**Kick-off: tracked electric mini crane**

A purchasing group of municipal building departments is putting a crane out to tender. Their crews change pumps, fan units and window panes inside occupied buildings, where today they use hand hoists and muscle. They want a small battery crane on tracks that drives in, picks up a load and carries it to its place. We plan for 100 a year.

**Getting there**
- It passes an 800 mm clear doorway and stands in a lift car 1,100 mm wide. Length is at most 2,000 mm, height 1,400 mm and mass 1,100 kg.
- It crosses 30 mm door sills, climbs 20 % loading ramps and leaves no marks on finished floors.

**Lifting**
- 550 kg at 1.2 m from the slewing axis and 150 kg at 3 m, both straight ahead. Less is accepted to the side.
- Hook height 3.5 m. Slewing 60° to each side.
- It works without anything set down around it, on floors up to 2° out of level.
- Now and then a light load must go in under a balcony or lintel.

**Running**
- 24 V on board and 2 kW installed, to suit the depots' equipment.
- One hour of movement in a shift, then an overnight charge from a 230 V socket.
- Work in rain, storage in damp cellars.
- One person runs it from wherever the load is best seen. Slings and small tools ride along.
- If power fails with a load up, that person must be able to lower it and move the crane out of the way.
- CE marking, load limiter, static test at 125 %.

**Money**
Factory cost is at most €30,000 each, and no more than €15,000 for tooling in all.

We weld, machine, cut and fold sheet, and paint in house. Within a day's drive we have foundries, moulders, extruders, gear cutters, rubber and plastics firms, electronics assemblers and the usual hydraulics dealers.

---

**A narrow machine that must not tip**

The doorway and the load chart pull against each other. Straight ahead, 550 kg at 1.2 m is 5.4 kN × 1.2 m = 6.5 kN·m about the slewing axis. I want some reserve at full reach, so I chart 190 kg at 3.3 m, which is about the same moment.

Outriggers would give the base, but they must be set down around the crane and it could not carry a load. So the tracks themselves move apart, from 532 to 920 mm between centres. That makes 712 mm over the tracks narrow and 1,100 mm wide. Lengthwise, the ballast runs 300 mm rearward on two arms. With about 250 kg of plates, that adds 250 × 0.3 = 75 kg·m against tipping forward.

The ballast is pushed by hand on four needle-bearing rollers, which saves a cylinder and its hoses. A sprung pin locks it at either end. On a 2° floor some 260 kg would pull with 89 N, so a spring presses two pads against the arms for about 150 N of drag.

Each track hangs on two 60 × 60 × 5 box beams in greased 70 mm sleeves. Beams that ended at the centre line would have 200 − 194 = 6 mm left in the sleeve when wide. I therefore stagger left and right beams so that they pass each other, and 206 mm stays engaged.

The worst case is 190 kg at 3.3 m, slewed 25° to the left. I estimate 8.9 kN on the left track, acting 0.69 m ahead of the axis. With beams at 0.19 and 0.51 m, the front one takes 8.9 × 0.50 / 0.32 = 14 kN. At 260 mm from the mouth that is 3.6 kN·m on 17,400 mm³, about 210 MPa in S355. A cylinder on each side, bore 40, pushes the track out, and its check valves hold it.

**Reach out of a lift car**

Closed, the boom puts the hook at 1.23 m. One extension of 1,050 mm would reach only 2.28 m, so there are two, and the hook gets to 3.3 m. A knuckle boom would also fold short, but it needs a second lifting cylinder with its own holding valve.

One cylinder, bore 50, pushes the first extension, and leaf chains draw the second out and in by the same amount. A second cylinder would need hoses that travel with the boom. I estimate 9.7 kN in the extension chain with 550 kg on the steep boom, and the chain breaks at 44.5 kN. The cylinder carries twice the chain force, 19.4 kN, and gives 33 kN.

The sections are 107, 91 and 75 mm wide. Each is folded in two halves and welded, with a vee bottom that centres it on its pads. Acetal pads slide at the tails and bronze strips at the noses. With 550 kg at 1.2 m and the boom fully out at 66.6°, the second extension bends with 2.14 kN × 1.09 m = 2.3 kN·m. The hook hangs 77 mm below the section's middle, so the load's thrust adds 5.0 kN × 0.077 m = 0.4. Taken as a 75 × 77 × 4 box, that is about 106 MPa with the thrust itself.

The same position sizes the lift cylinder. The load asks 5.4 kN × 1.38 m = 7.4 kN·m, or about 7.9 with the boom's own weight, and the lever is 163 mm. Bore 80 at 170 bar gives 85 kN, and 13.2 kN·m after friction. Bore 63 would give 8.2 and could not raise the 125 % test load. The holding valve is flanged to the barrel and a steel pipe leads to the rod side, so no hose holds the load. The 90 mm barrel does not fit between cheeks 78 mm apart, so I crank the column's cheeks 8 mm outward round it.

For loads under a balcony, a jib and its angle adapter ride on the crane and are pinned to the boom tip.

**Turning 136° and no more**

A slewing ring with a motor turns all the way round, which nobody asked for, and needs its own brake. I use a king post in two taper roller bearings, with a 34-tooth pinion of module 5. A rack pushed 202 mm by a cylinder turns it 68° each way, and the cylinder's holding valves are the brake.

The bearings sit 115 mm apart, so 6.5 kN·m loads them with about 57 kN each. Their static ratings are above 150 kN. In its weaker direction the cylinder gives 13 kN × 85 mm, about 1,000 N·m after friction. A 2° slope asks 6.5 kN·m × sin 2° = 230 N·m for the load. A shim behind the rack's guide sets the backlash after welding.

**Two kilowatts for everything**

One 24 V, 2 kW motor turns two 2.1 cm³ pumps, each giving 5.5 l/min. At 170 bar one pump takes 1.55 kW of oil power, so the second unloads above 85 bar. It helps only in light, quick movements.

A 20 % ramp asks 960 × 9.81 × 0.196 = 1.85 kN plus rolling drag. Each track drive gives 400 N·m on a 126 mm pitch radius, 3.2 kN. The tracks are bought in non-marking rubber.

I take two flooded 12 V, 225 Ah lead batteries. Lithium would be lighter, but it costs more, and weight behind the front sprockets is useful here. Lead batteries give off gas, so a middle frame, sealed but for a hose window down at the deck, keeps it from motor and contactor, and 14 slots high in the rear wall let it out. Controller and valve board sit in a gasketed cabinet against rain and damp.

A six-section valve bank has a hand pump and a knob on every coil. With these a dead crane is lowered, drawn in or driven, since the pump's oil also opens the holding valves and track brakes.

**Made without tools**

At 100 a year and €15,000 for tooling, nothing gets a die or a pattern. Chassis, track frames, column, boom and covers are laser-cut plate, folded where needed, and sawn tube. Folds take an inner radius of one thickness almost everywhere. Ballast is a stack of mostly 20 mm plates on three tie rods, where a cast block would want a pattern. Pins, rollers and the king post are turned, and a gear cutter makes rack and pinion. Welding pulls bearing seats out of true, so the slew housing's seats keep stock and are bored afterwards.

Cylinders, track drives, valves, pumps, batteries, charger, radio, sensors and hook are bought.

**Hoses that have to move**

The lift hoses arch beside the column's right cheek, which gives slack for slewing. The telescope hoses run low round its foot, then up and past the boom pivot. Each track motor's hoses hang in a free loop in the hull's nose, which swings over as the track widens.

**Putting it together, and getting back in**

The welded chassis takes the slew drive, then the widening cylinders, the complete track frames and the rubber tracks. Controls, power pack, tank, valves and batteries follow, then the doors, with the right half of the roof screwed on between them. The column is bolted on with eight M12 screws. The boom is nested on the bench and pinned on, and the ballast comes near the end. The left door opens on the batteries. The right one, with the side rack let down, opens on valves, hand pump and charger.

**Check against the brief**

- Doorway 800 mm, lift car 1,100 mm: both met at 726 mm. The storage box stands 14 mm outside the left track.
- Length 2,000 mm: met at about 1,800 mm with the adapter stowed. Height 1,400 mm: met at about 1,265 mm.
- Mass 1,100 kg: met at 960 kg by calculation, to be weighed.
- Sills 30 mm: met. There is 50 mm under the motor guards and 65 mm under the slew housing.
- 550 kg at 1.2 m and 150 kg at 3 m: met in cylinder force. I estimate tipping at 1.4 times the chart, to be tested, also at 2° and at 125 %.
- Hook height 3.5 m: met at about 4.2 m. Slewing 60°: met at 68°, once the boom is raised off its rest.
- Ramp 20 %: met in pull, grip to be tested.
- 24 V and 2 kW: met. One hour of movement takes about 85 of 225 Ah, and the 25 A charger puts that back overnight; to be tested.
- Lowering and driving off by hand: to be tested. Carried on the right door, the roof half above it would strike the lift cylinder with the boom off its rest but below about 35°, and shut the hand pump in. So it is screwed to rests on the rear hood and middle frame, and the door swings 1 mm beneath it at any boom angle. Pivoted 519 mm up, the pump's 220 mm lever reaches 739 mm at most, under a roof at 793 mm. The price is that the roof half has to be unscrewed for work on the batteries.
- One person running it, nothing set down around it, slings aboard: met by radio, widening tracks and storage box.
- Floor marks, jib loads, rain and damp storage: to be tested. The limiter's chart has no figures for the jib yet; they must be worked out first.
- CE marking and load limiter: open until those tests are done and the ballast has its screw.
- Cost: not costed, so neither the €30,000 each nor the €15,000 for tooling is shown; both need a costed parts list and a list of jigs. Plate instead of castings, lead batteries, the hand-moved ballast and the king post serve it.

Some weak spots stay open. Unless all four width switches report wide, the limiter allows only a third of the chart. So at most 183 kg can be carried through an 800 mm doorway, and we must ask the buyer whether that will do. With the ballast in, the limiter allows two thirds. The hand pump is out of reach until the side rack is down. Lowered, the rack reaches 688 mm from the crane's middle, but in a lift car the wall may stand at 550 mm. Before release the rack must be made to lift off upright, or the pump be reached another way.

One I count as missed: unpinned ballast will run away on slopes beyond about 3°. Before release a self-locking screw with a hand crank must move it instead of a push, so that it stays where the cranking stops; shifting it will take longer. The plates stand close behind the column, so whether they can be slotted to take the screw, and where its bearing and crank find room, is still to be worked out. The model doesn't have the screw yet: its ballast is still pushed by hand.

design.py (build123d, millimetres) builds the pieces and their assembly, and ends with product, the parts list, where each made piece names the folder of its shop programs. Its other words: bodies: what moves as one, the first standing still; joins: how the copies of a body hold; joints: a tree, each at 0 in the pose drawn; stops: copies that meet at the end of a range; loops: pins that close a linkage; couples: gears, screws, belts and cables; rolls: how it runs on the floor; cables: drawn only; order: each copy with the way it comes from, and how far; show: about six seconds of the product at work; along: threaded on before the wire is fixed; carries: the load of its use; yearly: how many are made in a year; spec: the ratings, loads, sizes and flows of such a product; drives: what moves each axis; tools: tool points with their payload. Part 1 of 7:

FILE: design.py
"""Battery-electric hydraulic mini crane on widening rubber tracks, stowed.

x is to the right, y forward and z up; the origin lies on the floor under the slew axis.
Plates are drawn flat, in the two coordinates of the link that they belong to.
"""
import math
from functools import cache

from build123d import *


def polar(radius, angle, centre=(0, 0)):
    return (centre[0] + radius * math.cos(math.radians(angle)), centre[1] + radius * math.sin(math.radians(angle)))


def ring_of(diameter, count, start=0, centre=(0, 0)):
    return [polar(diameter / 2, start + 360 * k / count, centre) for k in range(count)]


def grid(us, vs):
    return [(u, v) for u in us for v in vs]


# ---- Standard parts
PITCH = {3: 0.5, 4: 0.7, 5: 0.8, 6: 1, 8: 1.25, 10: 1.5, 12: 1.75, 16: 2, 20: 2.5}  # ISO 261, coarse
CLEAR = {3: 3.4, 4: 4.5, 5: 5.5, 6: 6.6, 8: 9, 10: 11, 12: 13.5, 16: 17.5}  # ISO 273, medium
HEXAGON = {3: (5.5, 2, 2.4), 6: (10, 4, 5.2), 8: (13, 5.3, 6.8), 10: (16, 6.4, 8.4), 12: (18, 7.5, 10.8), 16: (24, 10, 14.8)}  # flats, head, nut
CAP_HEAD = {4: (7, 3), 5: (8.5, 4), 6: (10, 5), 8: (13, 6), 10: (16, 8), 12: (18, 10)}  # ISO 4762: head, key
BUTTON_HEAD = {3: (5.7, 1.65, 2), 4: (7.6, 2.2, 2.5), 5: (9.5, 2.75, 3), 6: (10.5, 3.3, 4), 8: (14, 4.4, 5)}  # ISO 7380: head, height, key
SUNK_HEAD = {5: (11.2, 3), 8: (17.92, 5)}  # ISO 10642: head, key
WASHER = {8: (8.4, 16, 1.6), 10: (10.5, 20, 2), 12: (13, 24, 2.5)}  # ISO 7089: bore, outside, thickness
CLINCH = (8.7, 11, 0.9, 4)  # self-clinching nut M6: hole, body, shank, height
CLIP_GROOVE, CLIP_D, CLIP_T = 12, 23, 1.3  # DIN 6799
R_CLIP_D, R_CLIP_L, R_CLIP_HOLE, R_CLIP_OFF = 4, 78, 4.5, 2.3  # DIN 11024
PANEL_THREAD = {12: (1, 17, 4), 16: (1, 19, 2.5), 19: (1, 22, 3), 22: (1.5, 27, 3), 52: (1.5, 58, 6)}  # pitch; flats and height of the nut
PIN_D, PIN_PLAY, PIN_HEAD = 16, 0.06, 4
BIG_PIN_D, KEEPER_T, KEEPER_REACH = 25, 4, 32
LOCK_PIN_D, LOCK_PIN_HOLE, LOCK_PIN_GRIP = 20, 20.5, 81  # they are dropped in by hand, through painted holes
K6, M7, N7 = 0.02, 0.012, 0.03  # a bearing's shaft is so much larger than its bore, a housing so much smaller than its outside
WORKING_BAR = 170
LEAD_IN, WELD_GAP = 0.5, 0.4  # a tube passes a plate with this much play
LEFT, RIGHT, BACK, FRONT, DOWN, UP = (-1, 0, 0), (1, 0, 0), (0, -1, 0), (0, 1, 0), (0, 0, -1), (0, 0, 1)
SIDES = (-1, 1)  # copies are numbered left first

# ---- Chassis
HULL_X, HULL_T, HULL_Z, HULL_NOSE = 83, 12, 85, 855  # side plates: inner face, thickness, lower edge, front edge
HULL_WAIST, HULL_POST = 214, 785  # the side plates stay low beside the slew cylinder and under the track hoses
BELLY_T = 6
BULKHEAD_Y, FRAME_T = 110, 10
DECK_Z, DECK_TOP = 332, 342  # the covers' skirts clear the tread by 25
BULKHEAD_SIDE = [(166, HULL_Z - BELLY_T, 10), (166, 310, 20), (200, 344, 20)]
BEAM, BEAM_WALL, BEAM_Z, BEAM_TAIL = 60, 5, 150, 200
BEAM_YS = {-1: (190, 510), 1: (275, 595)}  # staggered, so that left and right beams pass each other
SLEEVE, SLEEVE_WALL, SLEEVE_R, SLEEVE_ENDS = 70, 4, 8, (-110, 200)  # seamless, with 2 mm of greased play; its ends, outward from the middle
SLEEVE_COLLAR, SLEEVE_COLLAR_T, SLEEVE_COLLAR_X = 94, 12, 184  # it stiffens the mouth and carries two nipples
WIDEN_TRAVEL, WIDEN_BORE, WIDEN_ROD, WIDEN_PISTON = 194, 40, 20, 40  # one cylinder a side
WIDEN_Y = {-1: 358, 1: 428}
WIDEN_SLOT, WIDEN_SHIFT = 126, 18  # both barrels pass one round-ended slot in each side plate; each goes in shifted toward the other, to let its check valves through
WIDEN_FOOT_X, WIDEN_EYE_X, WIDEN_EYE_W, WIDEN_TUBE, LUG_T = 145, 185, 52, 50, 8
WIDEN_PORT_Y, WIDEN_PORT_Z = 28, 20
WIDTH_SWITCH_X, SWITCH_BOSS_H = WIDEN_TRAVEL - BEAM_TAIL - 9, 12  # a beam's tail uncovers its switch in the last 10 mm of travel
WIDEN_GAP = WIDEN_EYE_W + 1
WIDEN_GRIP = WIDEN_GAP + 2 * LUG_T
WIDEN_LUG_ZS = (BEAM_Z - WIDEN_GRIP / 2, BEAM_Z + WIDEN_GAP / 2)
HOSE_PORT, HOSE_PORT_D = (108, 374), 64  # hoses and loom leave the housing here, in (x, z)
TYPE_PLATE = (134, 250, 408, 468)
TYPE_PLATE_SCREWS = grid((TYPE_PLATE[0] + 5, TYPE_PLATE[1] - 5), (TYPE_PLATE[2] + 5, TYPE_PLATE[3] - 5))

# ---- Slew housing and drive
SLEW_RANGE = 136
POT_FLATS, POT_T, POT_Z = 170, 6, 80  # lower, eight-sided shell
POT_FLOOR_T, POT_COVER_T, POT_DRAIN = 8, 3, (0, -45)
DRUM_FLATS, DRUM_T, DRUM_FLOOR_Z, DRUM_Z, DRUM_RING_Z, LID_Z, LID_T = 260, 4, 212, 232, 282, 292, 10  # upper, twelve-sided shell
BEARING_TUBE_D, BEARING_TUBE_TOP = 156, 231
UPPER_BEARING, UPPER_BEARING_Z = (95, 145, 32, 32, 24), 207  # 32019 X: bore, outside, width, cone, cup
LOWER_BEARING, LOWER_BEARING_Z = (90, 140, 32, 32, 24), 124  # 32018 X
# Their rollers: diameter, count, angles of the outer race and of the roller, height of the apex, distance from it
UPPER_ROLLERS, LOWER_ROLLERS = (11.9, 27, 16.4, 14.95, -211.5, 234.5), (11.9, 26, 15.75, 14.3, -212.5, 234.8)
POST_NECK_D, POST_SHOULDER_Z, SHIM_T = 130, 300, 1  # the shim is chosen to set the bearings
POST_FOOT_Z = LOWER_BEARING_Z - LOWER_BEARING[2] + SHIM_T
RETAINER_D, RETAINER_HOLE, RETAINER_T, RETAINER_SCREWS = 100, 42, 10, ring_of(64, 6, 0)  # the slew sensor reaches into its hole
MODULE, PINION_TEETH, PINION_Z, PINION_W, BACKLASH = 5, 34, 242, 40, 0.3
PINION_R = MODULE * PINION_TEETH / 2
PINION_HUB_Z = UPPER_BEARING_Z + UPPER_BEARING[2]
KEY_W, KEY_H, KEY_L, KEY_DEPTH, KEY_Z = 25, 14, 56, 9, (PINION_HUB_Z + POST_SHOULDER_Z) / 2  # DIN 6885 A
KEYWAY_TO = UPPER_BEARING[0] / 2 + KEY_H - KEY_DEPTH + 0.4
RACK_W, RACK_H, RACK_Y, RACK_GAPS = 40, 50, (-110, 141), range(-7, 9)
RACK_X = PINION_R - MODULE
RACK_TRAVEL = PINION_R * math.radians(SLEW_RANGE)
RACK_TUBE, RACK_TUBE_WALL, RACK_TUBE_X, RACK_TUBE_Y = 60, 4, 104, (-216, 250)
RACK_TUBE_Z = DRUM_Z + RACK_TUBE / 2
RACK_Z = DRUM_Z + RACK_TUBE_WALL + 0.3
RACK_WINDOW = (94, 60, 238, 10)  # in the tube: to x, half length, down to z, corner radius
RACK_GUIDE, GUIDE_SCREW_YS = (200, 44, 8), (-70, 70)
RACK_SHIM_T = 2  # chosen from 1 to 3 after welding, to set the backlash
CAP, CAP_T, CAP_COVER_T, CAP_SCREWS = 66, 10, 4, [p for p in grid((-23, 0, 23), (-23, 0, 23)) if any(p)]
SLEW_MOUNT, SLEW_MOUNT_T, SLEW_MOUNT_SCREWS = 90, 12, grid((-37, 37), (-37, 37))
SLEW_ROD_X, SLEW_ROD_Z, SLEW_BORE, SLEW_ROD, SLEW_ROD_FLATS = 106, RACK_Z + RACK_H / 2, 40, 25, 22
SLEW_FLANGE_HOLE = 11  # the cylinder is lined up with the shimmed rack before its screws are tightened
LID_SCREWS = [polar(113, angle) for angle in (150, 195, 240, 270, 295)]
POT_SCREWS, SENSOR_WAY_Z = grid((-72, 72), (-30, 30)), 92
FLANGE_D, FLANGE_Z, FLANGE_T = 190, 310, 15
FLANGE_BOLTS = [polar(80, way + angle) for way in (0, 180) for angle in (-33, -11, 11, 33)]
GREASE_BLOCK_Y, GREASE_BLOCK_Z = -22, 143
GREASE_LINE, BEARING_GREASE_Z, RACK_GREASE = 4, 182, (90, 20)  # one line feeds the room between the bearings, the other the rack's teeth

# ---- Tracks; u is measured outward from a track's middle
TRACK_X, TRACK_W, TRACK_PITCH, TRACK_LINKS, TEETH = 266, 180, 72, 40, 11
AXLE_Z, CARCASS_R, RUNNING_R = 152, 134, 116  # the lugs reach the floor
PITCH_R = TEETH * TRACK_PITCH / 2 / math.pi
WHEELBASE = (TRACK_LINKS - TEETH) * TRACK_PITCH / 2
SPROCKET_Y = 902
IDLER_Y = SPROCKET_Y - WHEELBASE
WHEEL_T, TOOTH_R = 20, 131
RAIL_INSIDE, RAIL_T, RAIL_WALL_T, RAIL_Z, RAIL_TOP = 49, 6, 10, 80, 230  # track frame
RAIL_TAIL = [(-80, RAIL_TOP), (-80, 178, 6), (-35, 178, 12), (-35, RAIL_Z, 6)]
RAIL_NOSE_Y = 745
RAIL_NOTCH_YS, RAIL_NOTCH_W, RAIL_NOTCH_H = (304, 453), 18, 35
ROLLER_YS, ROLLER_Z, ROLLER_W = (90, 380, 690), 100, 92
ROLLER_R = ROLLER_Z - AXLE_Z + RUNNING_R
BALL_BEARING = (20, 47, 14)  # 6204, sealed
AXLE_SPACER = 4
# The idler's fork is bolted to the inner wall and clears the rail by 7; it bears on the rail's roof behind and on a shelf in front
FORK_INSIDE, FORK_T, FORK_Z, FORK_FRONT, FORK_BOLTS = 34, 8, (172, RAIL_TOP - RAIL_T), 14, ((-46, 197), (-4, 197))
INNER_CHEEK_T, FORK_SHELF_T, FORK_SHELF_Y, FORK_PLAY = RAIL_INSIDE - FORK_INSIDE, 10, -30, 0.5
FORK_TRAVEL = (-16, 30)  # back to take up wear, forward to take the track off
SPANNER_WINDOW = (76, 148, 166, 220, 10)  # at the tension bolt
HUB_W, HUB_D, HUB_FLANGE_D, HUB_SCREWS = 2 * (FORK_INSIDE - AXLE_SPACER + 1), 64, 100, ring_of(83, 4, 45)
TENSION_Y, TENSION_T, TENSION_Z, TENSION_L = 72, 20, 197, 90
DRIVE_PILOT, DRIVE_DRUM, DRIVE_BACK = 140, 134, 127
DRIVE_SCREWS, SPROCKET_SCREWS, MOTOR_COVER_SCREWS = ring_of(160, 8, 22.5), ring_of(152, 8), ring_of(110, 3, 90)
GUARD_FLATS, GUARD_T = 204, 4

# ---- Housing
HOOD_X, HOOD_T, HOOD_TOP, HOOD_NOSE = (-323, 252), 2, 793, 865
HOOD_PLAN = [(HOOD_X[1], 725), (200, 800), (117, HOOD_NOSE), (-188, HOOD_NOSE), (-271, 800), (HOOD_X[0], 725),
             (HOOD_X[0], 160), (-300, BULKHEAD_Y), (204, BULKHEAD_Y), (HOOD_X[1], 160)]
ROOF_BREAK, ROOF_SLOPE = 690, 20
MID_Y, SEAM = 485, 1  # rear face of the middle frame; gap between covers
MID_FRONT, HOOD_SKIRT_Z = MID_Y + FRAME_T, DECK_Z - 3
DECK_TAB = 170
DECK_WINDOWS = [(-80, 30, 170, 430), (-120, 166, 500, 598)]  # both lie between the tracks; the pressure filter's bowl drops through the second
HOOD_SCREWS, NOSE_SCREWS = [(-1, 173), (1, 190)], [(-1, 710), (1, 525), (1, 695)]
WALL_SCREWS = [(100, 455), (150, 440)]  # from inside, into the bulkhead
APRON = [(-160, HOOD_SKIRT_Z), (-145, 305, 8), (95, 305, 8), (110, HOOD_SKIRT_Z)]  # the nose reaches lower between the tracks
CORNER_PAD, CORNER_PAD_AT = (50, 44, 3), (44, 378)  # so far along each chamfer from the front, and so high
BATTERY_DOOR, VALVE_DOOR = [(y, MID_Y - SEAM, DECK_Z, z) for y, z in ((187, HOOD_TOP), (215, HOOD_TOP - SEAM))]  # the left one carries its half of the roof, the right one opens beneath the other half
ROOF_SPLIT, ROOF_STRIP_W = sum(HOOD_X) / 2, 20
ROOF_REST, ROOF_REST_X, ROOF_REST_HOLES = (100, 18, 6), 146, [(-34, 10), (34, 10)]  # they hold the roof's right half, and leave the batteries their way up
ROOF_SCREWS = grid([ROOF_REST_X + dx for dx, dy in ROOF_REST_HOLES], (BULKHEAD_Y + HOOD_T + 10, MID_Y - 10))
DOOR_DOUBLER, DOOR_DOUBLER_AT, DOUBLER_SCREWS = (186, 60, 3), (314, 738), grid((-85, 85), (-22, 22))
CABINET_DOOR = (MID_FRONT + SEAM, 697, 470, 773)
FOAM_T, FOAM_SEAT, RUBBER_T, RUBBER_SEAT = 5, 3.5, 2, 1.6  # gaskets, free and as fitted
ROOF_LEDGE, ROOF_LEDGE_T = (HOOD_X[0] + 4, HOOD_X[1] - 4, MID_FRONT, MID_FRONT + 12), 3  # it carries the seal under the roof's seam
SERVICE_PANEL, PANEL_SCREWS = (*CABINET_DOOR[:2], HOOD_SKIRT_Z, CABINET_DOOR[2] - SEAM), [(-1, 530), (-1, 665)]  # the way to the pressure filter
COVER_SCREWS = HOOD_SCREWS + NOSE_SCREWS + PANEL_SCREWS
HATCH, HATCH_RIM, HATCH_FRAME_T = (-134, 22, 516, 682), 14, 6  # in the roof, over the contactor, its fuses and the return filter
HATCH_SCREWS = [p for k, p in enumerate(grid(*[(low + HATCH_RIM / 2, (low + high) / 2, high - HATCH_RIM / 2) for low, high in (HATCH[:2], HATCH[2:])])) if k != 4]
BATTERY_HINGE_ZS, CABINET_HINGE_ZS, HINGE_PIN_L, PANEL_THREAD_L = (375, 745), (520, 665), 15, 12
HINGE_SCREWS, HINGE_BACKING_T = [(14, 8), (14, 22), (34, 15)], 4  # in the leaves of the two rear doors: from the pin, and above its shoulder
BATTERY_LOCK, CABINET_LOCK, VALVE_LOCK, DOOR_SWINGS = (212, 380), (642, 625), (240, 380), (173, 172.5, 80.3)
GAUGE, KEY_SWITCH, PILOT_LAMP, DOOR_PLUG = (590, 625), (650, 706), (605, 706), (565, 706)
RADIO_CHARGER, RADIO_CHARGER_SCREWS, RADIO_CHARGER_GLAND = (265, 432), [(-52, -20), (50, 28)], (-55, 13)  # for the transmitter's battery, on the battery door
CALL_BUTTON_Y, CALL_BUTTON_ZS = 712, (600, 660)
STOP_BUTTON, AERIAL = (-170, 660), (-154, 528)
MAIN_SWITCH, MAIN_SWITCH_X, SWITCH_DISC_D, MAINS_LEAD = (424, 665), 237, 84, (185, 712)  # the isolator stands on a bracket, and shows through the door
BUFFERS = [(90, 700), (-161, 700), (-35.5, 356)]
MANUAL_CASE = (562, 610)
BOOM_REST_X, BOOM_REST_Z = (-38, 62), 863
SIDE_RACK_PIVOT, SIDE_RACK_BAR, SIDE_RACK_T, SIDE_RACK_BAR_D = (333, 435), (331, 769), 10, 28
DISC_SPRING, DISC_SPRING_H = (12.2, 25, 1.5), 1.65  # DIN 2093 A, drawn as fitted; it is 2.05 high when free
VENTS, VENT_W, VENT_Z, VENT_PITCH = 14, 10, (702, 782), 15  # 110 cm2 for the batteries' gas and the charger's heat
SIDE_RACK_STOPS = [(313, 463), (342, 378)]  # they meet the ear folded and level
SIDE_RACK_EAR = [(HOOD_X[1], 431, 5), (305, 431, 8), (318, 415, 8), (353, 415, 19), (353, 455, 19), (308, 455, 2), (308, 476)]
SIDE_RACK_YS = (BULKHEAD_Y - FRAME_T - WASHER[12][2], MID_FRONT + WASHER[12][2])

# ---- Power unit and controls
BATTERY, BATTERY_X, BATTERY_Y = (381, 178, 340), -109.5, (BULKHEAD_Y + HOOD_T + MID_Y) / 2  # 12 V, 225 Ah, group 921
BATTERY_GAP, BATTERY_PAD, BATTERY_PAD_Z = 6, (300, 60, 8), 410  # foam pads press both cases against the tray's middle bar, and take up 3 mm of swelling each
BATTERY_YS = [BATTERY_Y + s * (BATTERY[1] + BATTERY_GAP) / 2 for s in SIDES]
BATTERY_RODS, CLAMP_T = [(-310, BATTERY_Y), (91, BATTERY_Y)], 6
BATTERY_STOP, BATTERY_STOP_SLOT = (28, 40), 8  # one for each case, pushed against its end and screwed down: it takes cases 4 mm longer or shorter
BATTERY_STOPS = [(BATTERY_X + (BATTERY[0] + BATTERY_STOP[0]) / 2, BATTERY_Y + s * 26) for s in SIDES]
VALVE_X, VALVE_Y, VALVE_PITCH, PORT_ZS = 196, 270, 32, (358, 378)
VALVE_ENDS, VALVE_H, HAND_PUMP, TANK_PORT = (-98, 138), 80, (14, 118), (-18, 122)  # the hand pump's section is the front one
HOSE_LANES = (112, 93, 107, 122, 137, 152)  # x of the elbows: luff, telescope, left track, slew, widening, right track
TRACK_HOSE_Y, TRACK_HOSE_ZS = 760, (228, 244)  # where the hoses that move with the tracks leave the hull
VALVE_YS = [VALVE_Y + VALVE_PITCH * (k - (len(HOSE_LANES) - 1) / 2) for k in range(len(HOSE_LANES))]
VALVE_SCREWS = grid((VALVE_X - 25, VALVE_X + 25), (VALVE_Y + VALVE_ENDS[0] - 10, VALVE_Y + VALVE_ENDS[1] + 10))
TANK_X, TANK_Y, TANK_TOP, TANK_T, TANK_BASE_T = (-192, 108), (605, 836), 722, 2, 4  # 25 litres
TANK_SCREWS = grid((TANK_X[0] - 13, TANK_X[1] + 13), (730, 820))
RETURN_FILTER, FILLER, SUCTION, DRAIN = (-90, 643), (62, 650), (-50, 414), (-140, 630)
TANK_TOP_T, FILLER_D = 8, 32  # the filler's neck ends just under the roof
MOTOR, MOTOR_SCREWS, SHELF_Z, SHELF_T = (174, 580), grid((-42, 42), (-42, 42)), 526, 6
SHELF_SCREWS = grid((MOTOR[0] - 42, MOTOR[0] + 42), (455, 495))
TILT_SCREWS = [(-260, 530), (-260, 590)]
CABINET_BACK, CABINET_Z, CABINET_WAYS = -205, (466, 745), ((-270, 545), (-272, 570))
CABINET_MOUTH, CABINET_OPENING, GASKET_W = HOOD_X[0] + 2 * HOOD_T + FOAM_SEAT, (507, 687, 482, 743), 10
FLOOR_WAYS = [(-260, 558, 5), (-275, 540, 5), (-283, 550, 4), (-266, 528, 5), (-267, 547, 5), (-261, 535, 5), (-274, 553, 5)]  # x, y and diameter of each cable
TOP_WAYS = [(-265, 570, 8), (-272, 584, 6), (-274, 556, 6)]
GROMMETS, GROMMET, WAY_GROMMET = list(zip((-247, -262), CALL_BUTTON_ZS)), (16, 5), (50, 42)
EARTH_STUD, POST_X, POST_D, POST_H = (225, 560), 165, 18, 31
HOOD_EARTH_STUD = (185, 580)  # on the rear hood, which the mains cord passes; the paint is masked under both studs' nuts
BOARD, BOARD_AT, BOARD_T, STANDOFF = (170, 110), (597, 540), 1.6, 8
BOARD_SCREWS = [*grid((-80, 80), (-50, 50)), (0, 33)]  # the fifth is beside the fuse
CONTROLLER, CONTROLLER_SCREWS, UNIT_FOOT_T = (597, 668), grid((-55, 55), (-61, 61)), 4  # each unit is screwed on by its feet, from the side that it faces
RECEIVER, CONTACTOR, PRESSURE_FILTER, CHARGER = (-150, 670), (-55, 670), (10, 478), (140, 640)  # on the middle frame, in (x, z)
RECEIVER_FEET, CONTACTOR_FEET, FILTER_FEET, CHARGER_FEET = [(0, -81), (0, 81)], [(-40, 35), (40, 35)], [(-42, 24), (42, 24)], [(0, -109), (0, 109)]
UNIT_SCREWS = [(x + dx, z + dz) for (x, z), feet in ((RECEIVER, RECEIVER_FEET), (CONTACTOR, CONTACTOR_FEET), (PRESSURE_FILTER, FILTER_FEET)) for dx, dz in feet]
CHARGER_SCREWS = [(CHARGER[0] + dx, CHARGER[1] + dz) for dx, dz in CHARGER_FEET]
UNIT_SCREW_DZS = (-30, 30)
# The middle frame shuts the batteries' gas off from motor, contactor and cabinet: but for one window at the deck, all that passes it has a rubber seal
MID_WINDOW, CABLE_SEAL = (90, 240, DECK_Z - 10, 425), (18, 12)
PLUS_SEAL, MINUS_SEAL, RETURN_SEAL, VALVE_SEAL, COLUMN_SEAL, DOOR_SEAL = CABLE_SEALS = [(40, 774), (199, 759), (RETURN_FILTER[0], 754), (-274, 728), (-248, 710), (-307, 365)]

# ---- Column, in (y, z)
PIVOT, LIFT_FOOT = (-178, 1030), (8, 428)
FOOT_Z, FOOT_T = FLANGE_Z + FLANGE_T, 15
COLUMN_Z = FOOT_Z + FOOT_T
CHEEK_X, CHEEK_T, WEB_T = 39, 8, 6
CHEEK_OUT = CHEEK_X + CHEEK_T
CRANK, CRANK_ZS, CRANK_R = 8, (708, 760), 20  # below the ballast's arms the cheeks are cranked outward, round the lift cylinder
LEG_X, LEG_OUT = CHEEK_X + CRANK, CHEEK_OUT + CRANK
CHEEK_BACK, CHEEK_FRONT = -208, -60  # the edges that stop the ballast
COLUMN_BACK = [(-202, 1010), (-202, 930), (-158, 865), (-158, 760), (-54, 374), (-54, COLUMN_Z)]
COLUMN_FRONT = [(-74, CRANK_ZS[1] + 5), (-74, 964), (-152, 1022)]  # it closes the column down past the cable ways
COLUMN_DOUBLER, COLUMN_DOUBLER_T = (-31, 31, 948, 1002), 4
PIVOT_TUBE_D, PIVOT_TUBE_L, PIVOT_BUSH = 50, 106, (BIG_PIN_D, 28, 30)
LIFT_BORE, LIFT_ROD, LIFT_TUBE, LIFT_BARREL_L = 80, 40, 90, 442
PORT_BLOCK_W, PORT_BLOCK_REACH, PORT_BLOCK_Z = 36, 100, 11  # the holding valve is flanged to the barrel's foot, behind the column
HOLDING_VALVE, VALVE_BLOCK_SCREWS, VALVE_WINDOW, VALVE_WINDOW_Z = (60, 60, 44), grid((-11, 11), (-22, 22)), (44, 96, 8), 442
TRANSDUCER_YS, TRANSDUCER_L, TRANSDUCER_THREAD_L = (-15, 15), 45, 10  # one on the piston's side and one on the rod's; ports ISO 6149 M12x1.5
HOSE_CLAMP_ZS = (600, 684)
BUNDLE, TIE_W, TIE_T = [(-8.3, 0), (8.3, 0), (0, -9.2)], 4.8, 1.3  # two hoses and the loom, where a tie holds them on their way to the boom
JUNCTION, CABLE_WAY, NIPPLE_ANGLE = (-152, 812), (-97, 790), 210
ARM_X, ARM_Z, ARM_NOSE, BALLAST_TRAVEL = 50, (868, 917), 265, 300
WHEEL_R, WHEEL_AXLE_D, WHEEL_W = 28, 20, 31
NEEDLE_BEARING, WHEEL_SHIM = (WHEEL_AXLE_D, 25, 37, 30), (WHEEL_AXLE_D, 28, 1.5)  # NA6904-2RS: bore, raceway, outside, width; DIN 988
WHEEL_AXLES = [(-178, ARM_Z[0] - WHEEL_R), (-95, ARM_Z[1] + WHEEL_R)]  # under the arms behind, over them in front
ARM_RAIL_T, ARM_RAIL_END = 4, 27  # hard strips in the arms' edges, so much longer at each end than a wheel's run
ARM_RAIL_L, ARM_HOOK = BALLAST_TRAVEL + 2 * ARM_RAIL_END, (228, 248, 877)
BRAKE, BRAKE_TUBE, BRAKE_PAD_D = (-96, 884), (21, 25), 20.7  # one spring presses two pads apart, against the arms
BRAKE_SPRING, BRAKE_SPRING_L, BRAKE_SPRING_FREE = (3.5, 20, 7), 40, 45.5  # wire, outside, active coils: 260 N as fitted, and 150 N of drag
BRACKET_T, LAMP_BRACKET_X, BOX_BRACKET_X = 6, CHEEK_OUT + WHEEL_W + 2, -101
LOCK, SWITCH_L, SWITCH_HOLE = (-150, 881), 50, 25
ARM_SWITCHES = [(y, sum(ARM_Z) / 2) for y in (-112, -84)]  # each sees a hole in the arm, too high for the lock to drop into: one with the ballast in, one with it out
TOWER, TOWER_Z, TOWER_D = (129, -90), 842, 66
TOWER_SCREWS = ring_of(44, 3, 0, TOWER)

# ---- Storage box
BOX_X, BOX_Y, BOX_Z, BOX_CHAMFER, BOX_T = (-370, -135), (-403, 5), (953, 1140), 79, 2
LID_RIM, LID_GAP, LID_SWING, KNOB_LUG_T = 15, 1, 90, 8
LID_STOP_Y, LID_STOP_T = -260, 8  # the open lid leans on it, clear of the boom
BOX_SCREWS, BOX_SPACER = [(-178, 1118), (-95, 1118)], (-178, 1030)
BOX_KNOB, KNOB_TURNS, BOX_HINGE_YS = (-322, -200), 8, (-340, -25)  # the hinges' pins point at each other, and are welded with the lid in place

# ---- Ballast
PLATE_T, OUTER_PLATES = 20, 2
GAUGE_SHIM_T = 5  # chosen from 1 to 8 for the plate at hand, so that the arms run between the wheels' flanges
GAUGE_PLATE_X, GAUGE_PLATE_T = 1.5 * PLATE_T, PLATE_T - GAUGE_SHIM_T
BALLAST_X = ARM_X + PLATE_T * (1 + OUTER_PLATES)
BALLAST_BACK, BALLAST_Z, BALLAST_TOP = -469, 418, 920
BALLAST_NOSE = [(-160, BALLAST_Z, 14), (-160, 500, 12), (-108, 516, 10), (-180, 786, 8), (-222, 808, 20)]
TIE_RODS = [(-434, 815), (-434, 440), (-239, 440)]
HANDLE, HANDLE_D, LIFTING_POINT_Y, MIDDLE_TOP = (-445, 898), 25, -300, 866
STOP_BUFFER, STOP_POCKET, STOP_POCKET_D = (17.5, 30, 10), 6, 36  # a rubber ring on each stop screw's head; the front ones land in pockets in the cheeks
STOP_SCREW_YS, STOP_SCREW_Z = (CHEEK_BACK - STOP_BUFFER[1] / 2, CHEEK_FRONT - STOP_POCKET + BALLAST_TRAVEL + STOP_BUFFER[1] / 2), 892
HANGER_T, HANGER_STUD, STUD, STUD_R, HANGER_KEYHOLE_Z = 4, (-395, 560), 16, 3, 695

# ---- Angle adapter, stowed
ADAPTER_X, PLUG, PLUG_Y, PLUG_Z, ADAPTER_T = -188, 65, -422, (590, 926), 8
JIB_PIVOT, JIB_PITCH, JIB_ANGLES = (-440, 352), 113, (0, 30)
JIB_SETTINGS = [polar(JIB_PITCH, 90 - angle, JIB_PIVOT) for angle in JIB_ANGLES]
ADAPTER_PINS = [JIB_PIVOT, JIB_SETTINGS[0]]
ADAPTER_DOUBLER, ADAPTER_DOUBLER_T, ADAPTER_HOLE = (-458, -380, 590, 634), 4, (-438, 612)
ADAPTER_OUT = ADAPTER_X - PLUG / 2 - ADAPTER_T
ADAPTER_IN = ADAPTER_X + PLUG / 2 + ADAPTER_T

# ---- Boom, in (s, h): along it and above its pivot
STOWED, RAISED, STAGE_TRAVEL = -12, 75, 1050
VEE, PAD_T, PAD_PLAY, TOP_PLAY, SIDE_PLAY = 20, 6, 0.2, 0.5, 0.4  # the sections have a vee bottom and slide on greased pads
WIDTHS, WALLS, TOPS, SEAMS = (107, 91, 75), (5, 5, 4), (194, 168, 136), (118, 88, 100)  # base boom, first and second extension; no pad or guide bolt runs on a seam
KEELS = [28 + sum((t + PAD_T + PAD_PLAY) / math.cos(math.radians(VEE)) for t in WALLS[:k]) for k in range(3)]
TAILS, NOSES = (-135, -122, 10), (1270, 1370, 1432)
TAIL_CAP, TAIL_CAP_T = [(-100, TOPS[0]), (TAILS[0], TOPS[0]), (TAILS[0], 133), (-68, 58), (-68, KEELS[0] - 2)], 3
TAIL_CAP_SCREWS = [(x, -114) for x in (-20, 20)]
TAIL_TAB = [(a + b) / 2 for a, b in zip(*TAIL_CAP[2:4])]  # square to the cap's slope, on either side
TAIL_TAB_ANGLE, TAIL_TAB_REACH = math.degrees(math.atan2(TAIL_CAP[3][0] - TAIL_CAP[2][0], TAIL_CAP[2][1] - TAIL_CAP[3][1])), 15
TAIL_TAB_SCREW = polar(TAIL_TAB_REACH, TAIL_TAB_ANGLE, TAIL_TAB)
SIDE_VIEWS = [[(TAILS[0] + 4, 200), (TAILS[0] + 4, 182), (TAILS[0], 178), (*TAIL_CAP[2], 4), TAIL_CAP[3], (-68, 20), (NOSES[0], 20), (NOSES[0], 62), (1150, 178), (1150, 200)],
              [(TAILS[1], 175), (TAILS[1], 133, 4), (-62, 66), (-62, 30), (NOSES[1], 30), (NOSES[1], 68), (1296, 150), (1205, 150), (1205, 175)],
              [(TAILS[2], 140), (TAILS[2], 40), (NOSES[2], 40), (NOSES[2], 140)]]
TOP_PAD, TOP_PAD_SCREWS, TOP_PAD_SINK = (20, 80), [(0, -25), (0, 25)], 1.5  # the screws' heads lie so far under its face
PAD_SEAT_W, PAD_SEAT_T, PAD_SHIM_T = 24, 12, 2.5  # the seat carries a pad out over the section's corner; the shim is chosen to leave TOP_PLAY
TOP_PAD_XS, TOP_PAD_SS = [(width - PAD_SEAT_W) / 2 for width in WIDTHS[1:]], [tail + TOP_PAD[1] / 2 for tail in TAILS[1:]]
GREASE_HOLE = 6  # over each top pad when the boom is fully out
KEEL_PAD_SS, KEEL_PAD_D, PAD_SPIGOT = (-30, 40), 18, 12
SIDE_PADS, SIDE_PAD_D = ([(-103, 143), (-37, 143)], [(32, 114)]), 26  # they take the yaw of the cylinder beside the boom, and are faced to leave SIDE_PLAY in the section at hand
PAD_OFFSETS = (31, 24)  # along each face of the vee
STRIP, STRIP_SCREWS = (18, 70), (-20, 20)
STRIP_SS = [nose - STRIP[1] / 2 for nose in NOSES[:2]]
NOSE_BAND_T, NOSE_BAND_SS, SADDLE_T, SADDLE_SS, TIP_BAND_S = 5, (1188, 1294), 6, (162, 368), 1376  # doublers under the vee
COLLAR_T, GUIDE_BOLTS = 8, ((1143, 135), (1288, 118))
BRIDGE_S, BRIDGE_T, BRIDGE_SCREW_HS, COLLAR_TOP = 1150, 20, (206, 228), 240
CHAIN_PITCH, CHAIN_W, CHAIN = 12.7, 19.6, 12  # leaf chain ISO 4347 LH0844 (BL444), 44.5 kN: pitch, width over its pins, depth of its plates
PULLEY_TREAD, PULLEY_GROOVE = math.ceil(5 * CHAIN_PITCH), math.ceil(1.05 * CHAIN_W)  # ISO 4347: five pitches across, and 5% wider than the pins
PULLEY_R, PULLEY_W, PULLEY_LUG_T = (PULLEY_TREAD + CHAIN) / 2, 30, 6  # to the middle of the chain
PULLEY_FLANGE_R, PIN_WAY_D = PULLEY_R + 1, 23  # the tail pulley's pin goes in through the section's side
NOSE_PULLEY, TAIL_PULLEY = (1247, 186), (-70, 140.5)
ANCHOR_T, ANCHOR_L, ANCHOR_THREADS, TAKE_UP, RETURN_ANCHOR_H = 12, 26, (32, 60), 22, TAIL_PULLEY[1] - PULLEY_R
LIFT_PIN, LIFT_LUG_X = (244, -64), LIFT_ROD / 2 + 1
TELE_X, TELE_H, TELE_SS, TELE_EYE_W, TELE_BORE, TELE_ROD, TELE_TUBE = -74, 12, (110, 1321), 24, 50, 30, 60
CLEVIS_T, CLEVIS_W, CLEVIS_HS, TELE_VALVE_S = 6, 60, (58, 94), 600
BOOM_FOOT_S, BOOM_FOOT, BOOM_FOOT_H, BOOM_FOOT_T = 690, (60, 60), -22, 5  # it stands over the rest on the middle frame
STAY_S, STAY_T, STAY_ANGLE, U_BOLT_D = 955, 5, 50, 8  # it keeps the long cylinder from buckling
EYE_PLATE_S, EYE_PLATE_T = 300, 15
BOOM_CLAMP_SS = (90, 215)
WINCH_LUG, WINCH_SEAT_S = (445, 232), 770
WORK_LIGHT = (-125, 930, 128)
INCLINOMETER = (0, 85)
HOOK_EYE, HOOK_LUG_T, TIP_PIN = (1409, 20), 12, (1408, 98.5)
TIP_BOSS_T = (LOCK_PIN_GRIP - WIDTHS[2]) / 2
JIB, JIB_X, JIB_H, JIB_S, JIB_STUD_SS, JIB_HOLE_SS = (60, 70, 4), 134, 76, (159, 1310), (190, 840), (190 + JIB_PITCH, 395, 640, 1085)
JIB_STUD_D = 20
JIB_NOSE_S = 1040  # the slotted end is milled as a short piece and butt-welded on
JIB_PIN_S, JIB_PIN_GRIP, JIB_SLOT = 1262, JIB[0] + 1, (24, 1110, 1287, 9)  # the jib's own hook hangs from this pin through the slot; stowed, the slot is on top and the hook folds into it
JIB_HOOK_T, JIB_HOOK_TIP, JIB_HOOK_TIP_R = 16, (80, -34), 6  # the rounded point that it lies on, behind and below its eye


# ---- Sketches and features
def mirrored(*corners):
    """The corners of a right half, followed by those of the left half."""
    return [*corners, *[(-u, *rest) for u, *rest in reversed(corners) if u]]


def outline(*corners, mode=Mode.ADD):
    """A face through corners (u, v), or (u, v, radius) where one is rounded."""
    points, runs = [Vector(*c[:2]) for c in corners], []
    for k, corner in enumerate(corners):
        p, radius = points[k], corner[2] if len(corner) > 2 else 0
        a, b = (points[k - 1] - p).normalized(), (points[(k + 1) % len(points)] - p).normalized()
        half = math.radians(a.get_angle(b)) / 2
        leg = radius / math.tan(half)
        runs.append((p + a * leg, p + (a + b).normalized() * (radius / math.sin(half) - radius), p + b * leg) if radius else (p,))
    edges = [Edge.make_three_point_arc(*run) for run in runs if len(run) > 1]
    edges += [Edge.make_line(one[-1], two[0]) for one, two in zip(runs, runs[1:] + runs[:1]) if (one[-1] - two[0]).length > 1e-6]
    add(Face(Wire(edges)), mode=mode)


def window(u0, u1, v0, v1, radius=0, mode=Mode.SUBTRACT):
    outline((u0, v0, radius), (u1, v0, radius), (u1, v1, radius), (u0, v1, radius), mode=mode)


def panel(u0, u1, v0, v1, radius=0):
    window(u0, u1, v0, v1, radius, Mode.ADD)


def grown(edges, margin):
    """The four edges of a panel, moved outward."""
    return [edge + s * margin for edge, s in zip(edges, 2 * SIDES)]


def holes(diameter, *centres, mode=Mode.SUBTRACT):
    with Locations(*centres):
        Circle(diameter / 2, mode=mode)


def discs(diameter, *centres):
    holes(diameter, *centres, mode=Mode.ADD)


def drop(big, big_r, small, small_r):
    """Two discs and the tangents between them."""
    way = math.degrees(math.atan2(small[1] - big[1], small[0] - big[0]))
    spread = math.degrees(math.acos((big_r - small_r) / math.dist(big, small)))
    a, b, c, d = polar(big_r, way + spread, big), polar(big_r, way - spread, big), polar(small_r, way - spread, small), polar(small_r, way + spread, small)
    add(Face(Wire([Edge.make_three_point_arc(a, polar(-big_r, way, big), b), Edge.make_line(b, c), Edge.make_three_point_arc(c, polar(small_r, way, small), d), Edge.make_line(d, a)])))


def offset_path(path, distance):
    """The open path moved to its left."""
    ways = [(Vector(*b) - Vector(*a)).normalized() for a, b in zip(path, path[1:])]
    normals = [Vector(-w.Y, w.X) for w in ways]
    moved = [Vector(*p) + (m + n) * (distance / (1 + m.dot(n))) for p, m, n in zip(path, normals[:1] + normals, normals + normals[-1:])]
    return [(p.X, p.Y) for p in moved]


def folded(thickness, *path, radius=None):
    """The section of a sheet that lies left of the path; the inner radius of its bends is one thickness, unless it is given."""
    inner = radius or thickness
    turns = [(b[0] - a[0]) * (c[1] - b[1]) - (b[1] - a[1]) * (c[0] - b[0]) for a, b, c in zip(path, path[1:], path[2:])]
    near = [0, *[inner + thickness * (turn > 0) for turn in turns], 0]
    far = [0, *[inner + thickness * (turn <= 0) for turn in turns], 0]
    outline(*[(*p, r) for p, r in zip(path, near)], *reversed([(*p, r) for p, r in zip(offset_path(path, thickness), far)]))


def box_section(width, height, wall, radius):
    RectangleRounded(width, height, radius)
    RectangleRounded(width - 2 * wall, height - 2 * wall, radius - wall, mode=Mode.SUBTRACT)


def turned(*corners, mode=Mode.ADD):
    """A body about z from its half section (radius, z)."""
    with BuildSketch(Plane.XZ) as section:
        outline(*corners)
    revolve(section.sketch, Axis.Z, mode=mode)


def rod(diameter, start, way, length, mode=Mode.ADD):
    with Locations(toward(start, way)):
        Cylinder(diameter / 2, length, align=(Align.CENTER, Align.CENTER, Align.MIN), mode=mode)


def bore(diameter, start, way, length):
    rod(diameter, start, way, length, Mode.SUBTRACT)


def block(x0, x1, y0, y1, z0, z1, radius=0, mode=Mode.ADD):
    with BuildSketch(Plane.XY.offset(z0)) as plan:
        panel(x0, x1, y0, y1, radius)
    extrude(plan.sketch, z1 - z0, mode=mode)


def tapped(size, start, way, depth):
    """A blind thread, drilled three pitches deeper."""
    core, deep = (size - PITCH[size]) / 2, depth + 3 * PITCH[size]
    with BuildPart() as hole:
        turned((0, 0), (size / 2, 0), (size / 2, depth), (core, depth), (core, deep), (0, deep + 0.6 * core))
    add(toward(start, way) * hole.part, mode=Mode.SUBTRACT)


def hexagon(flats, z0, z1, mode=Mode.ADD):
    with BuildSketch(Plane.XY.offset(z0)) as section:
        RegularPolygon(flats / 2, 6, major_radius=False)
    extrude(section.sketch, z1 - z0, mode=mode)


# ---- Places
def toward(point, way):
    """Its z points that way: a screw's head does."""
    return Plane(point, x_dir=(0, 1, 0) if abs(way[0]) > 0.9 else Vector(0, 1, 0).cross(Vector(way)) if way[0] and way[2] else (1, 0, 0) if not way[0] else (0, 0, 1), z_dir=way).location


def side(x):
    """A plate drawn in (y, z), from x to the right."""
    return Plane.YZ.offset(x).location


def flank(s, x, thickness):
    """The same on side s, from x outward."""
    return side(x if s > 0 else -x - thickness)


def across(y):
    """A plate drawn in (x, z), from y to the rear."""
    return Plane.XZ.offset(-y).location


def level(z):
    return Pos(0, 0, z)


def out(s):
    return (s, 0, 0)


# ---- Standard parts
@cache
def make_hex_bolt(size, length):
    with BuildPart() as bolt:
        hexagon(HEXAGON[size][0], 0, HEXAGON[size][1])
        rod(size, (0, 0, 0), DOWN, length)
    return bolt.part


@cache
def make_cap_screw(size, length):
    head, key = CAP_HEAD[size]
    with BuildPart() as screw:
        turned((0, -length), (size / 2, -length), (size / 2, 0), (head / 2, 0), (head / 2, size, size / 10), (0, size))
        hexagon(key, size / 2, size, Mode.SUBTRACT)
    return screw.part


@cache
def make_button_screw(size, length):
    head, height, key = BUTTON_HEAD[size]
    with BuildPart() as screw:
        turned((0, -length), (size / 2, -length), (size / 2, 0), (head / 2, 0), (head / 2, height / 5), (head / 3, height, height / 2), (0, height))
        hexagon(key, height / 3, height, Mode.SUBTRACT)
    return screw.part


@cache
def make_sunk_screw(size, length):
    head, key = SUNK_HEAD[size]
    with BuildPart() as screw:
        turned((0, -length), (size / 2, -length), (size / 2, (size - head) / 2), (head / 2, 0), (0, 0))
        hexagon(key, -size / 2, 0, Mode.SUBTRACT)
    return screw.part


@cache
def make_nut(size, height=None):
    with BuildPart() as nut:
        hexagon(HEXAGON[size][0], 0, height or HEXAGON[size][2])
        bore(size, (0, 0, 0), UP, 2 * size)
    return nut.part


@cache
def make_weld_nut():
    with BuildPart() as nut:  # DIN 929 M8
        hexagon(14, 0, 6.5)
        bore(8, (0, 0, 0), UP, 6.5)
    return nut.part


@cache
def make_clinch_nut():
    with BuildPart() as nut:  # M6; its shank is pressed into the sheet below z = 0
        turned((3, -CLINCH[2]), (CLINCH[0] / 2, -CLINCH[2]), (CLINCH[0] / 2, 0), (CLINCH[1] / 2, 0), (CLINCH[1] / 2, CLINCH[3]), (3, CLINCH[3]))
    return nut.part


@cache
def make_lock_nut():
    with BuildPart() as nut:  # ISO 7040 M12
        hexagon(18, 0, 10.8)
        rod(16, (0, 0, 0), UP, 14.4)
        bore(12, (0, 0, 0), UP, 14.4)
    return nut.part


@cache
def make_dome_nut():
    with BuildPart() as nut:  # DIN 1587 M12
        hexagon(18, 0, 9.6)
        turned((0, 0), (8.5, 0), (8.5, 24, 8), (0, 24))
        bore(12, (0, 0, 0), UP, 14.4)
    return nut.part


@cache
def make_ring(inside, outside, height):
    """Washers, bushes, sleeves and the rings of ball bearings."""
    with BuildPart() as ring:
        turned((inside / 2, 0), (outside / 2, 0), (outside / 2, height), (inside / 2, height))
    return ring.part


@cache
def make_stud(size, length):
    with BuildPart() as stud:
        rod(size, (0, 0, 0), DOWN, length)
    return stud.part


@cache
def make_e_clip():
    with BuildPart() as clip:
        with BuildSketch():
            Circle(CLIP_D / 2)
            holes(CLIP_GROOVE, (0, 0))
            window(0, CLIP_D, -5, 5)
        extrude(amount=CLIP_T)
    return clip.part


@cache
def make_r_clip():
    grip, loop, bend, y = (LOCK_PIN_D + R_CLIP_D) / 2 + 0.05, 2.4 * R_CLIP_D, 2 * R_CLIP_D, 3.2 * R_CLIP_D
    x = math.sqrt((grip + bend) ** 2 - y ** 2)
    back = -x - math.sqrt((bend + loop) ** 2 - (y - loop) ** 2)
    f, g, tip = loop / (loop + bend), grip / (grip + bend), R_CLIP_L + back - loop - R_CLIP_D / 2
    with BuildPart() as clip:
        with BuildLine() as wire:
            run = Line((tip, 0), (back, 0))
            for end in ((back + f * (-x - back), loop + f * (y - loop)), (-g * x, g * y), (g * x, g * y), (x + 0.77 * bend, y - 0.64 * bend)):
                run = TangentArc(run @ 1, end, tangent=run % 1)
        with BuildSketch(Plane((tip, 0, 0), z_dir=LEFT)):
            Circle(R_CLIP_D / 2)
        sweep(path=wire.line)
        chamfer(clip.faces().filter_by(Plane.YZ).sort_by(Axis.X)[-1].edges(), 0.2 * R_CLIP_D)
    return clip.part


@cache
def make_panel_nut(size):
    pitch, flats, height = PANEL_THREAD[size]
    with BuildPart() as nut:
        hexagon(flats, 0, height)
        bore(size, (0, 0, 0), UP, height)
    return nut.part

@cache
def make_grommet(hole, clear, sheet=HOOD_T):
    r, lip = clear / 2, hole / 2 + (2.5 if sheet == HOOD_T else 1.5)
    with BuildPart() as grommet:  # the sheet's face is at z = 0
        turned((r, 2, 0.4), (lip, 2, 0.8), (lip, 0, 0.8), (hole / 2, 0), (hole / 2, -sheet), (lip, -sheet, 0.8), (lip, -sheet - 2, 0.8), (r, -sheet - 2, 0.4))
    return grommet.part


def make_way_grommet(centre, ways):
    """A membrane, pierced for each cable."""
    with BuildPart() as grommet:
        add(make_grommet(*WAY_GROMMET))
        rod(WAY_GROMMET[0], (0, 0, 0), DOWN, HOOD_T)
        for x, y, d in ways:
            bore(d, (x - centre[0], y - centre[1], 0), DOWN, HOOD_T)
    return grommet.part


def make_floor_grommet():
    return make_way_grommet(CABINET_WAYS[0], FLOOR_WAYS)


def make_top_grommet():
    return make_way_grommet(CABINET_WAYS[1], TOP_WAYS)


@cache
def make_grease_nipple():
    with BuildPart() as nipple:  # DIN 71412 A, M6
        turned((0, -5), (3, -5), (3, 3), (2.2, 5), (3.2, 8, 1), (2, 10), (0, 10))
        hexagon(7, 0, 3)
    return nipple.part


# ---- Pins
@cache
def make_clip_pin(grip):
    """Headed pin for an E-clip; the head bears at z = 0."""
    r, groove, end = (PIN_D - PIN_PLAY) / 2, -grip - 0.2, -grip - 5
    with BuildPart() as pin:
        turned((0, end), (r - 1, end), (r, end + 1), (r, groove - 1.5), (CLIP_GROOVE / 2, groove - 1.5), (CLIP_GROOVE / 2, groove), (r, groove), (r, 0),
               (r + 3, 0), (r + 3, PIN_HEAD - 1), (r + 2, PIN_HEAD), (0, PIN_HEAD))
    return pin.part


def clip_seat(grip):
    return Pos(0, 0, -grip - 0.3 - CLIP_T)


@cache
def make_pivot_pin(length):
    """Its keeper is screwed to the end at z = 0."""
    r = (BIG_PIN_D - PIN_PLAY) / 2
    with BuildPart() as pin:
        turned((0, -length), (r - 1, -length), (r, 1 - length), (r, -LEAD_IN), (r - LEAD_IN, 0), (0, 0))
        tapped(10, (0, 0, 0), DOWN, 18)
    return pin.part


@cache
def make_keeper():
    with BuildPart() as keeper:
        with BuildSketch():
            drop((0, 0), 19, (KEEPER_REACH, 0), 10)
            holes(CLEAR[10], (0, 0))
            holes(CLEAR[8], (KEEPER_REACH, 0))
        extrude(amount=KEEPER_T)
    return keeper.part


@cache
def make_lock_pin(grip=LOCK_PIN_GRIP):
    r, end = LOCK_PIN_D / 2 - 0.15, -grip - 12
    with BuildPart() as pin:
        turned((0, end), (r - 2, end), (r, end + 2), (r, 0), (r + 2, 0), (r + 2, 12), (r + 1, 13), (0, 13))
        bore(R_CLIP_HOLE, (-r, 0, -grip - R_CLIP_OFF), RIGHT, 2 * r)
    return pin.part


def r_clip_seat(grip=LOCK_PIN_GRIP):
    return level(-grip - R_CLIP_OFF) * Rot(0, 0, 180)


# ---- Chassis
def shell_path(flats, sides, count):
    """From the bulkhead on the left, round the rear of a regular polygon."""
    return [(-flats / 2, BULKHEAD_Y - FRAME_T), *[polar(flats / 2 / math.cos(math.pi / sides), 180 + (k + 0.5) * 360 / sides) for k in range(count)]]


POT_PATH = [*shell_path(POT_FLATS, 8, 4), (POT_FLATS / 2, BULKHEAD_Y - FRAME_T)]
DRUM_END_X = RACK_TUBE_X - RACK_TUBE / 2
DRUM_PATH = [*shell_path(DRUM_FLATS, 12, 4), (DRUM_END_X, (DRUM_END_X - DRUM_FLATS) / math.sqrt(3))]


def make_bulkhead():
    with BuildPart() as plate:
        with BuildSketch():
            outline(*BULKHEAD_SIDE, (HOOD_X[1], 394, 10), *SIDE_RACK_EAR, (-290, SIDE_RACK_EAR[-1][1], 10), (-290, 410, 10), *[(-x, *rest) for x, *rest in reversed(BULKHEAD_SIDE)])
            holes(3, *TYPE_PLATE_SCREWS)
            holes(6, *WALL_SCREWS)
            holes(12.2, SIDE_RACK_PIVOT)
            holes(HOSE_PORT_D, HOSE_PORT)
            with Locations((RACK_TUBE_X, RACK_TUBE_Z)):
                RectangleRounded(RACK_TUBE + WELD_GAP, RACK_TUBE + WELD_GAP, 6.2, mode=Mode.SUBTRACT)
            holes(16, (0, SENSOR_WAY_Z + 3))
        extrude(amount=FRAME_T)
    return plate.part


@cache
def make_hull_side():
    with BuildPart() as plate:
        with BuildSketch():
            outline((BULKHEAD_Y, HULL_Z), (HULL_NOSE, HULL_Z, BELLY_T), (HULL_NOSE, DECK_Z), (HULL_POST, DECK_Z), (HULL_POST, HULL_WAIST, 20), (BULKHEAD_Y, HULL_WAIST))
            with Locations(*[(y, BEAM_Z) for ys in BEAM_YS.values() for y in ys]):
                RectangleRounded(SLEEVE + WELD_GAP, SLEEVE + WELD_GAP, SLEEVE_R + WELD_GAP / 2, mode=Mode.SUBTRACT)
            with Locations((sum(WIDEN_Y.values()) / 2, BEAM_Z)):
                SlotOverall(WIDEN_SLOT, WIDEN_GAP, mode=Mode.SUBTRACT)
        extrude(amount=HULL_T)
    return plate.part


def make_belly_plate():
    with BuildPart() as plate:
        with BuildSketch(Plane.YZ):
            folded(BELLY_T, (BULKHEAD_Y, HULL_Z - BELLY_T), (HULL_NOSE + BELLY_T, HULL_Z - BELLY_T), (HULL_NOSE + BELLY_T, DECK_Z))
        extrude(amount=HULL_X + HULL_T, both=True)
    return plate.part


@cache
def make_sleeve():
    """Along z toward its track; y is up."""
    with BuildPart() as sleeve:
        with BuildSketch(Plane.XY.offset(SLEEVE_ENDS[0])):
            box_section(SLEEVE, SLEEVE, SLEEVE_WALL, SLEEVE_R)
        extrude(amount=SLEEVE_ENDS[1] - SLEEVE_ENDS[0])
        bore(GREASE_LINE, (0, SLEEVE / 2, SLEEVE_COLLAR_X + SLEEVE_COLLAR_T / 2), BACK, SLEEVE)
        bore(CLEAR[12], (0, SLEEVE / 2, WIDTH_SWITCH_X), BACK, SLEEVE_WALL)
    return sleeve.part


@cache
def make_sleeve_collar():
    with BuildPart() as collar:
        with BuildSketch():
            RectangleRounded(SLEEVE_COLLAR, SLEEVE_COLLAR, 16)
            RectangleRounded(SLEEVE + WELD_GAP, SLEEVE + WELD_GAP, SLEEVE_R + WELD_GAP / 2, mode=Mode.SUBTRACT)
        extrude(amount=SLEEVE_COLLAR_T)
        bore(6, (0, SLEEVE_COLLAR / 2, SLEEVE_COLLAR_T / 2), BACK, SLEEVE_COLLAR)
    return collar.part


def make_switch_boss():
    return make_ring(12, 25, SWITCH_BOSS_H)


@cache
def make_widening_lug(reach):
    with BuildPart() as lug:
        with BuildSketch():
            outline((0, -24), (reach + 19, -24, 18), (reach + 19, 24, 18), (0, 24))
            holes(PIN_D + 0.3, (reach, 0))
        extrude(amount=LUG_T)
    return lug.part


def make_deck():
    inside = offset_path([HOOD_PLAN[-1], *HOOD_PLAN, HOOD_PLAN[0]], HOOD_T)[1:-1]
    with BuildPart() as deck:
        with BuildSketch():
            outline(*[(*p, 5) for p in inside])
            panel(-DECK_TAB, DECK_TAB, BULKHEAD_Y, BULKHEAD_Y + 20)
            for x0, x1, y0, y1 in DECK_WINDOWS:
                window(x0, x1, y0, y1, 15)
            holes(8, *BATTERY_RODS, *BATTERY_STOPS, *VALVE_SCREWS, *TANK_SCREWS)
            holes(5, *TILT_SCREWS)
            holes(40, DRAIN)
        extrude(amount=FRAME_T)
        for s, y in COVER_SCREWS:
            tapped(5, (HOOD_X[s > 0] - s * HOOD_T, y, FRAME_T / 2), out(-s), 12)
    return deck.part


def make_type_plate():
    with BuildPart() as plate:
        with BuildSketch():
            panel(*TYPE_PLATE, 3)
            holes(CLEAR[3], *TYPE_PLATE_SCREWS)
        extrude(amount=1)
    return plate.part


@cache
def make_widening_barrel():
    """Along x from its rear pin, which stands upright."""
    closed = WIDEN_FOOT_X + WIDEN_EYE_X
    with BuildPart() as barrel:
        rod(WIDEN_TUBE, (14, 0, 0), RIGHT, closed - 44)
        rod(36, (0, 0, -WIDEN_EYE_W / 2), UP, WIDEN_EYE_W)
        block(WIDEN_FOOT_X - 50, WIDEN_FOOT_X + 50, -35, -10, -WIDEN_PORT_Z, WIDEN_PORT_Z, 2)  # its check valves
        bore(PIN_D + 0.1, (0, 0, -WIDEN_EYE_W / 2), UP, WIDEN_EYE_W)
        bore(WIDEN_ROD + 0.1, (30, 0, 0), RIGHT, closed)
        bore(WIDEN_BORE, (30, 0, 0), RIGHT, WIDEN_TRAVEL + WIDEN_PISTON)
    return barrel.part


@cache
def make_widening_rod():
    closed = WIDEN_FOOT_X + WIDEN_EYE_X
    with BuildPart() as piston:
        rod(WIDEN_ROD, (30, 0, 0), RIGHT, closed - 40)
        rod(WIDEN_BORE - 0.1, (30, 0, 0), RIGHT, WIDEN_PISTON)
        rod(36, (closed, 0, -WIDEN_EYE_W / 2), UP, WIDEN_EYE_W)
        bore(PIN_D + 0.1, (closed, 0, -WIDEN_EYE_W / 2), UP, WIDEN_EYE_W)
    return piston.part
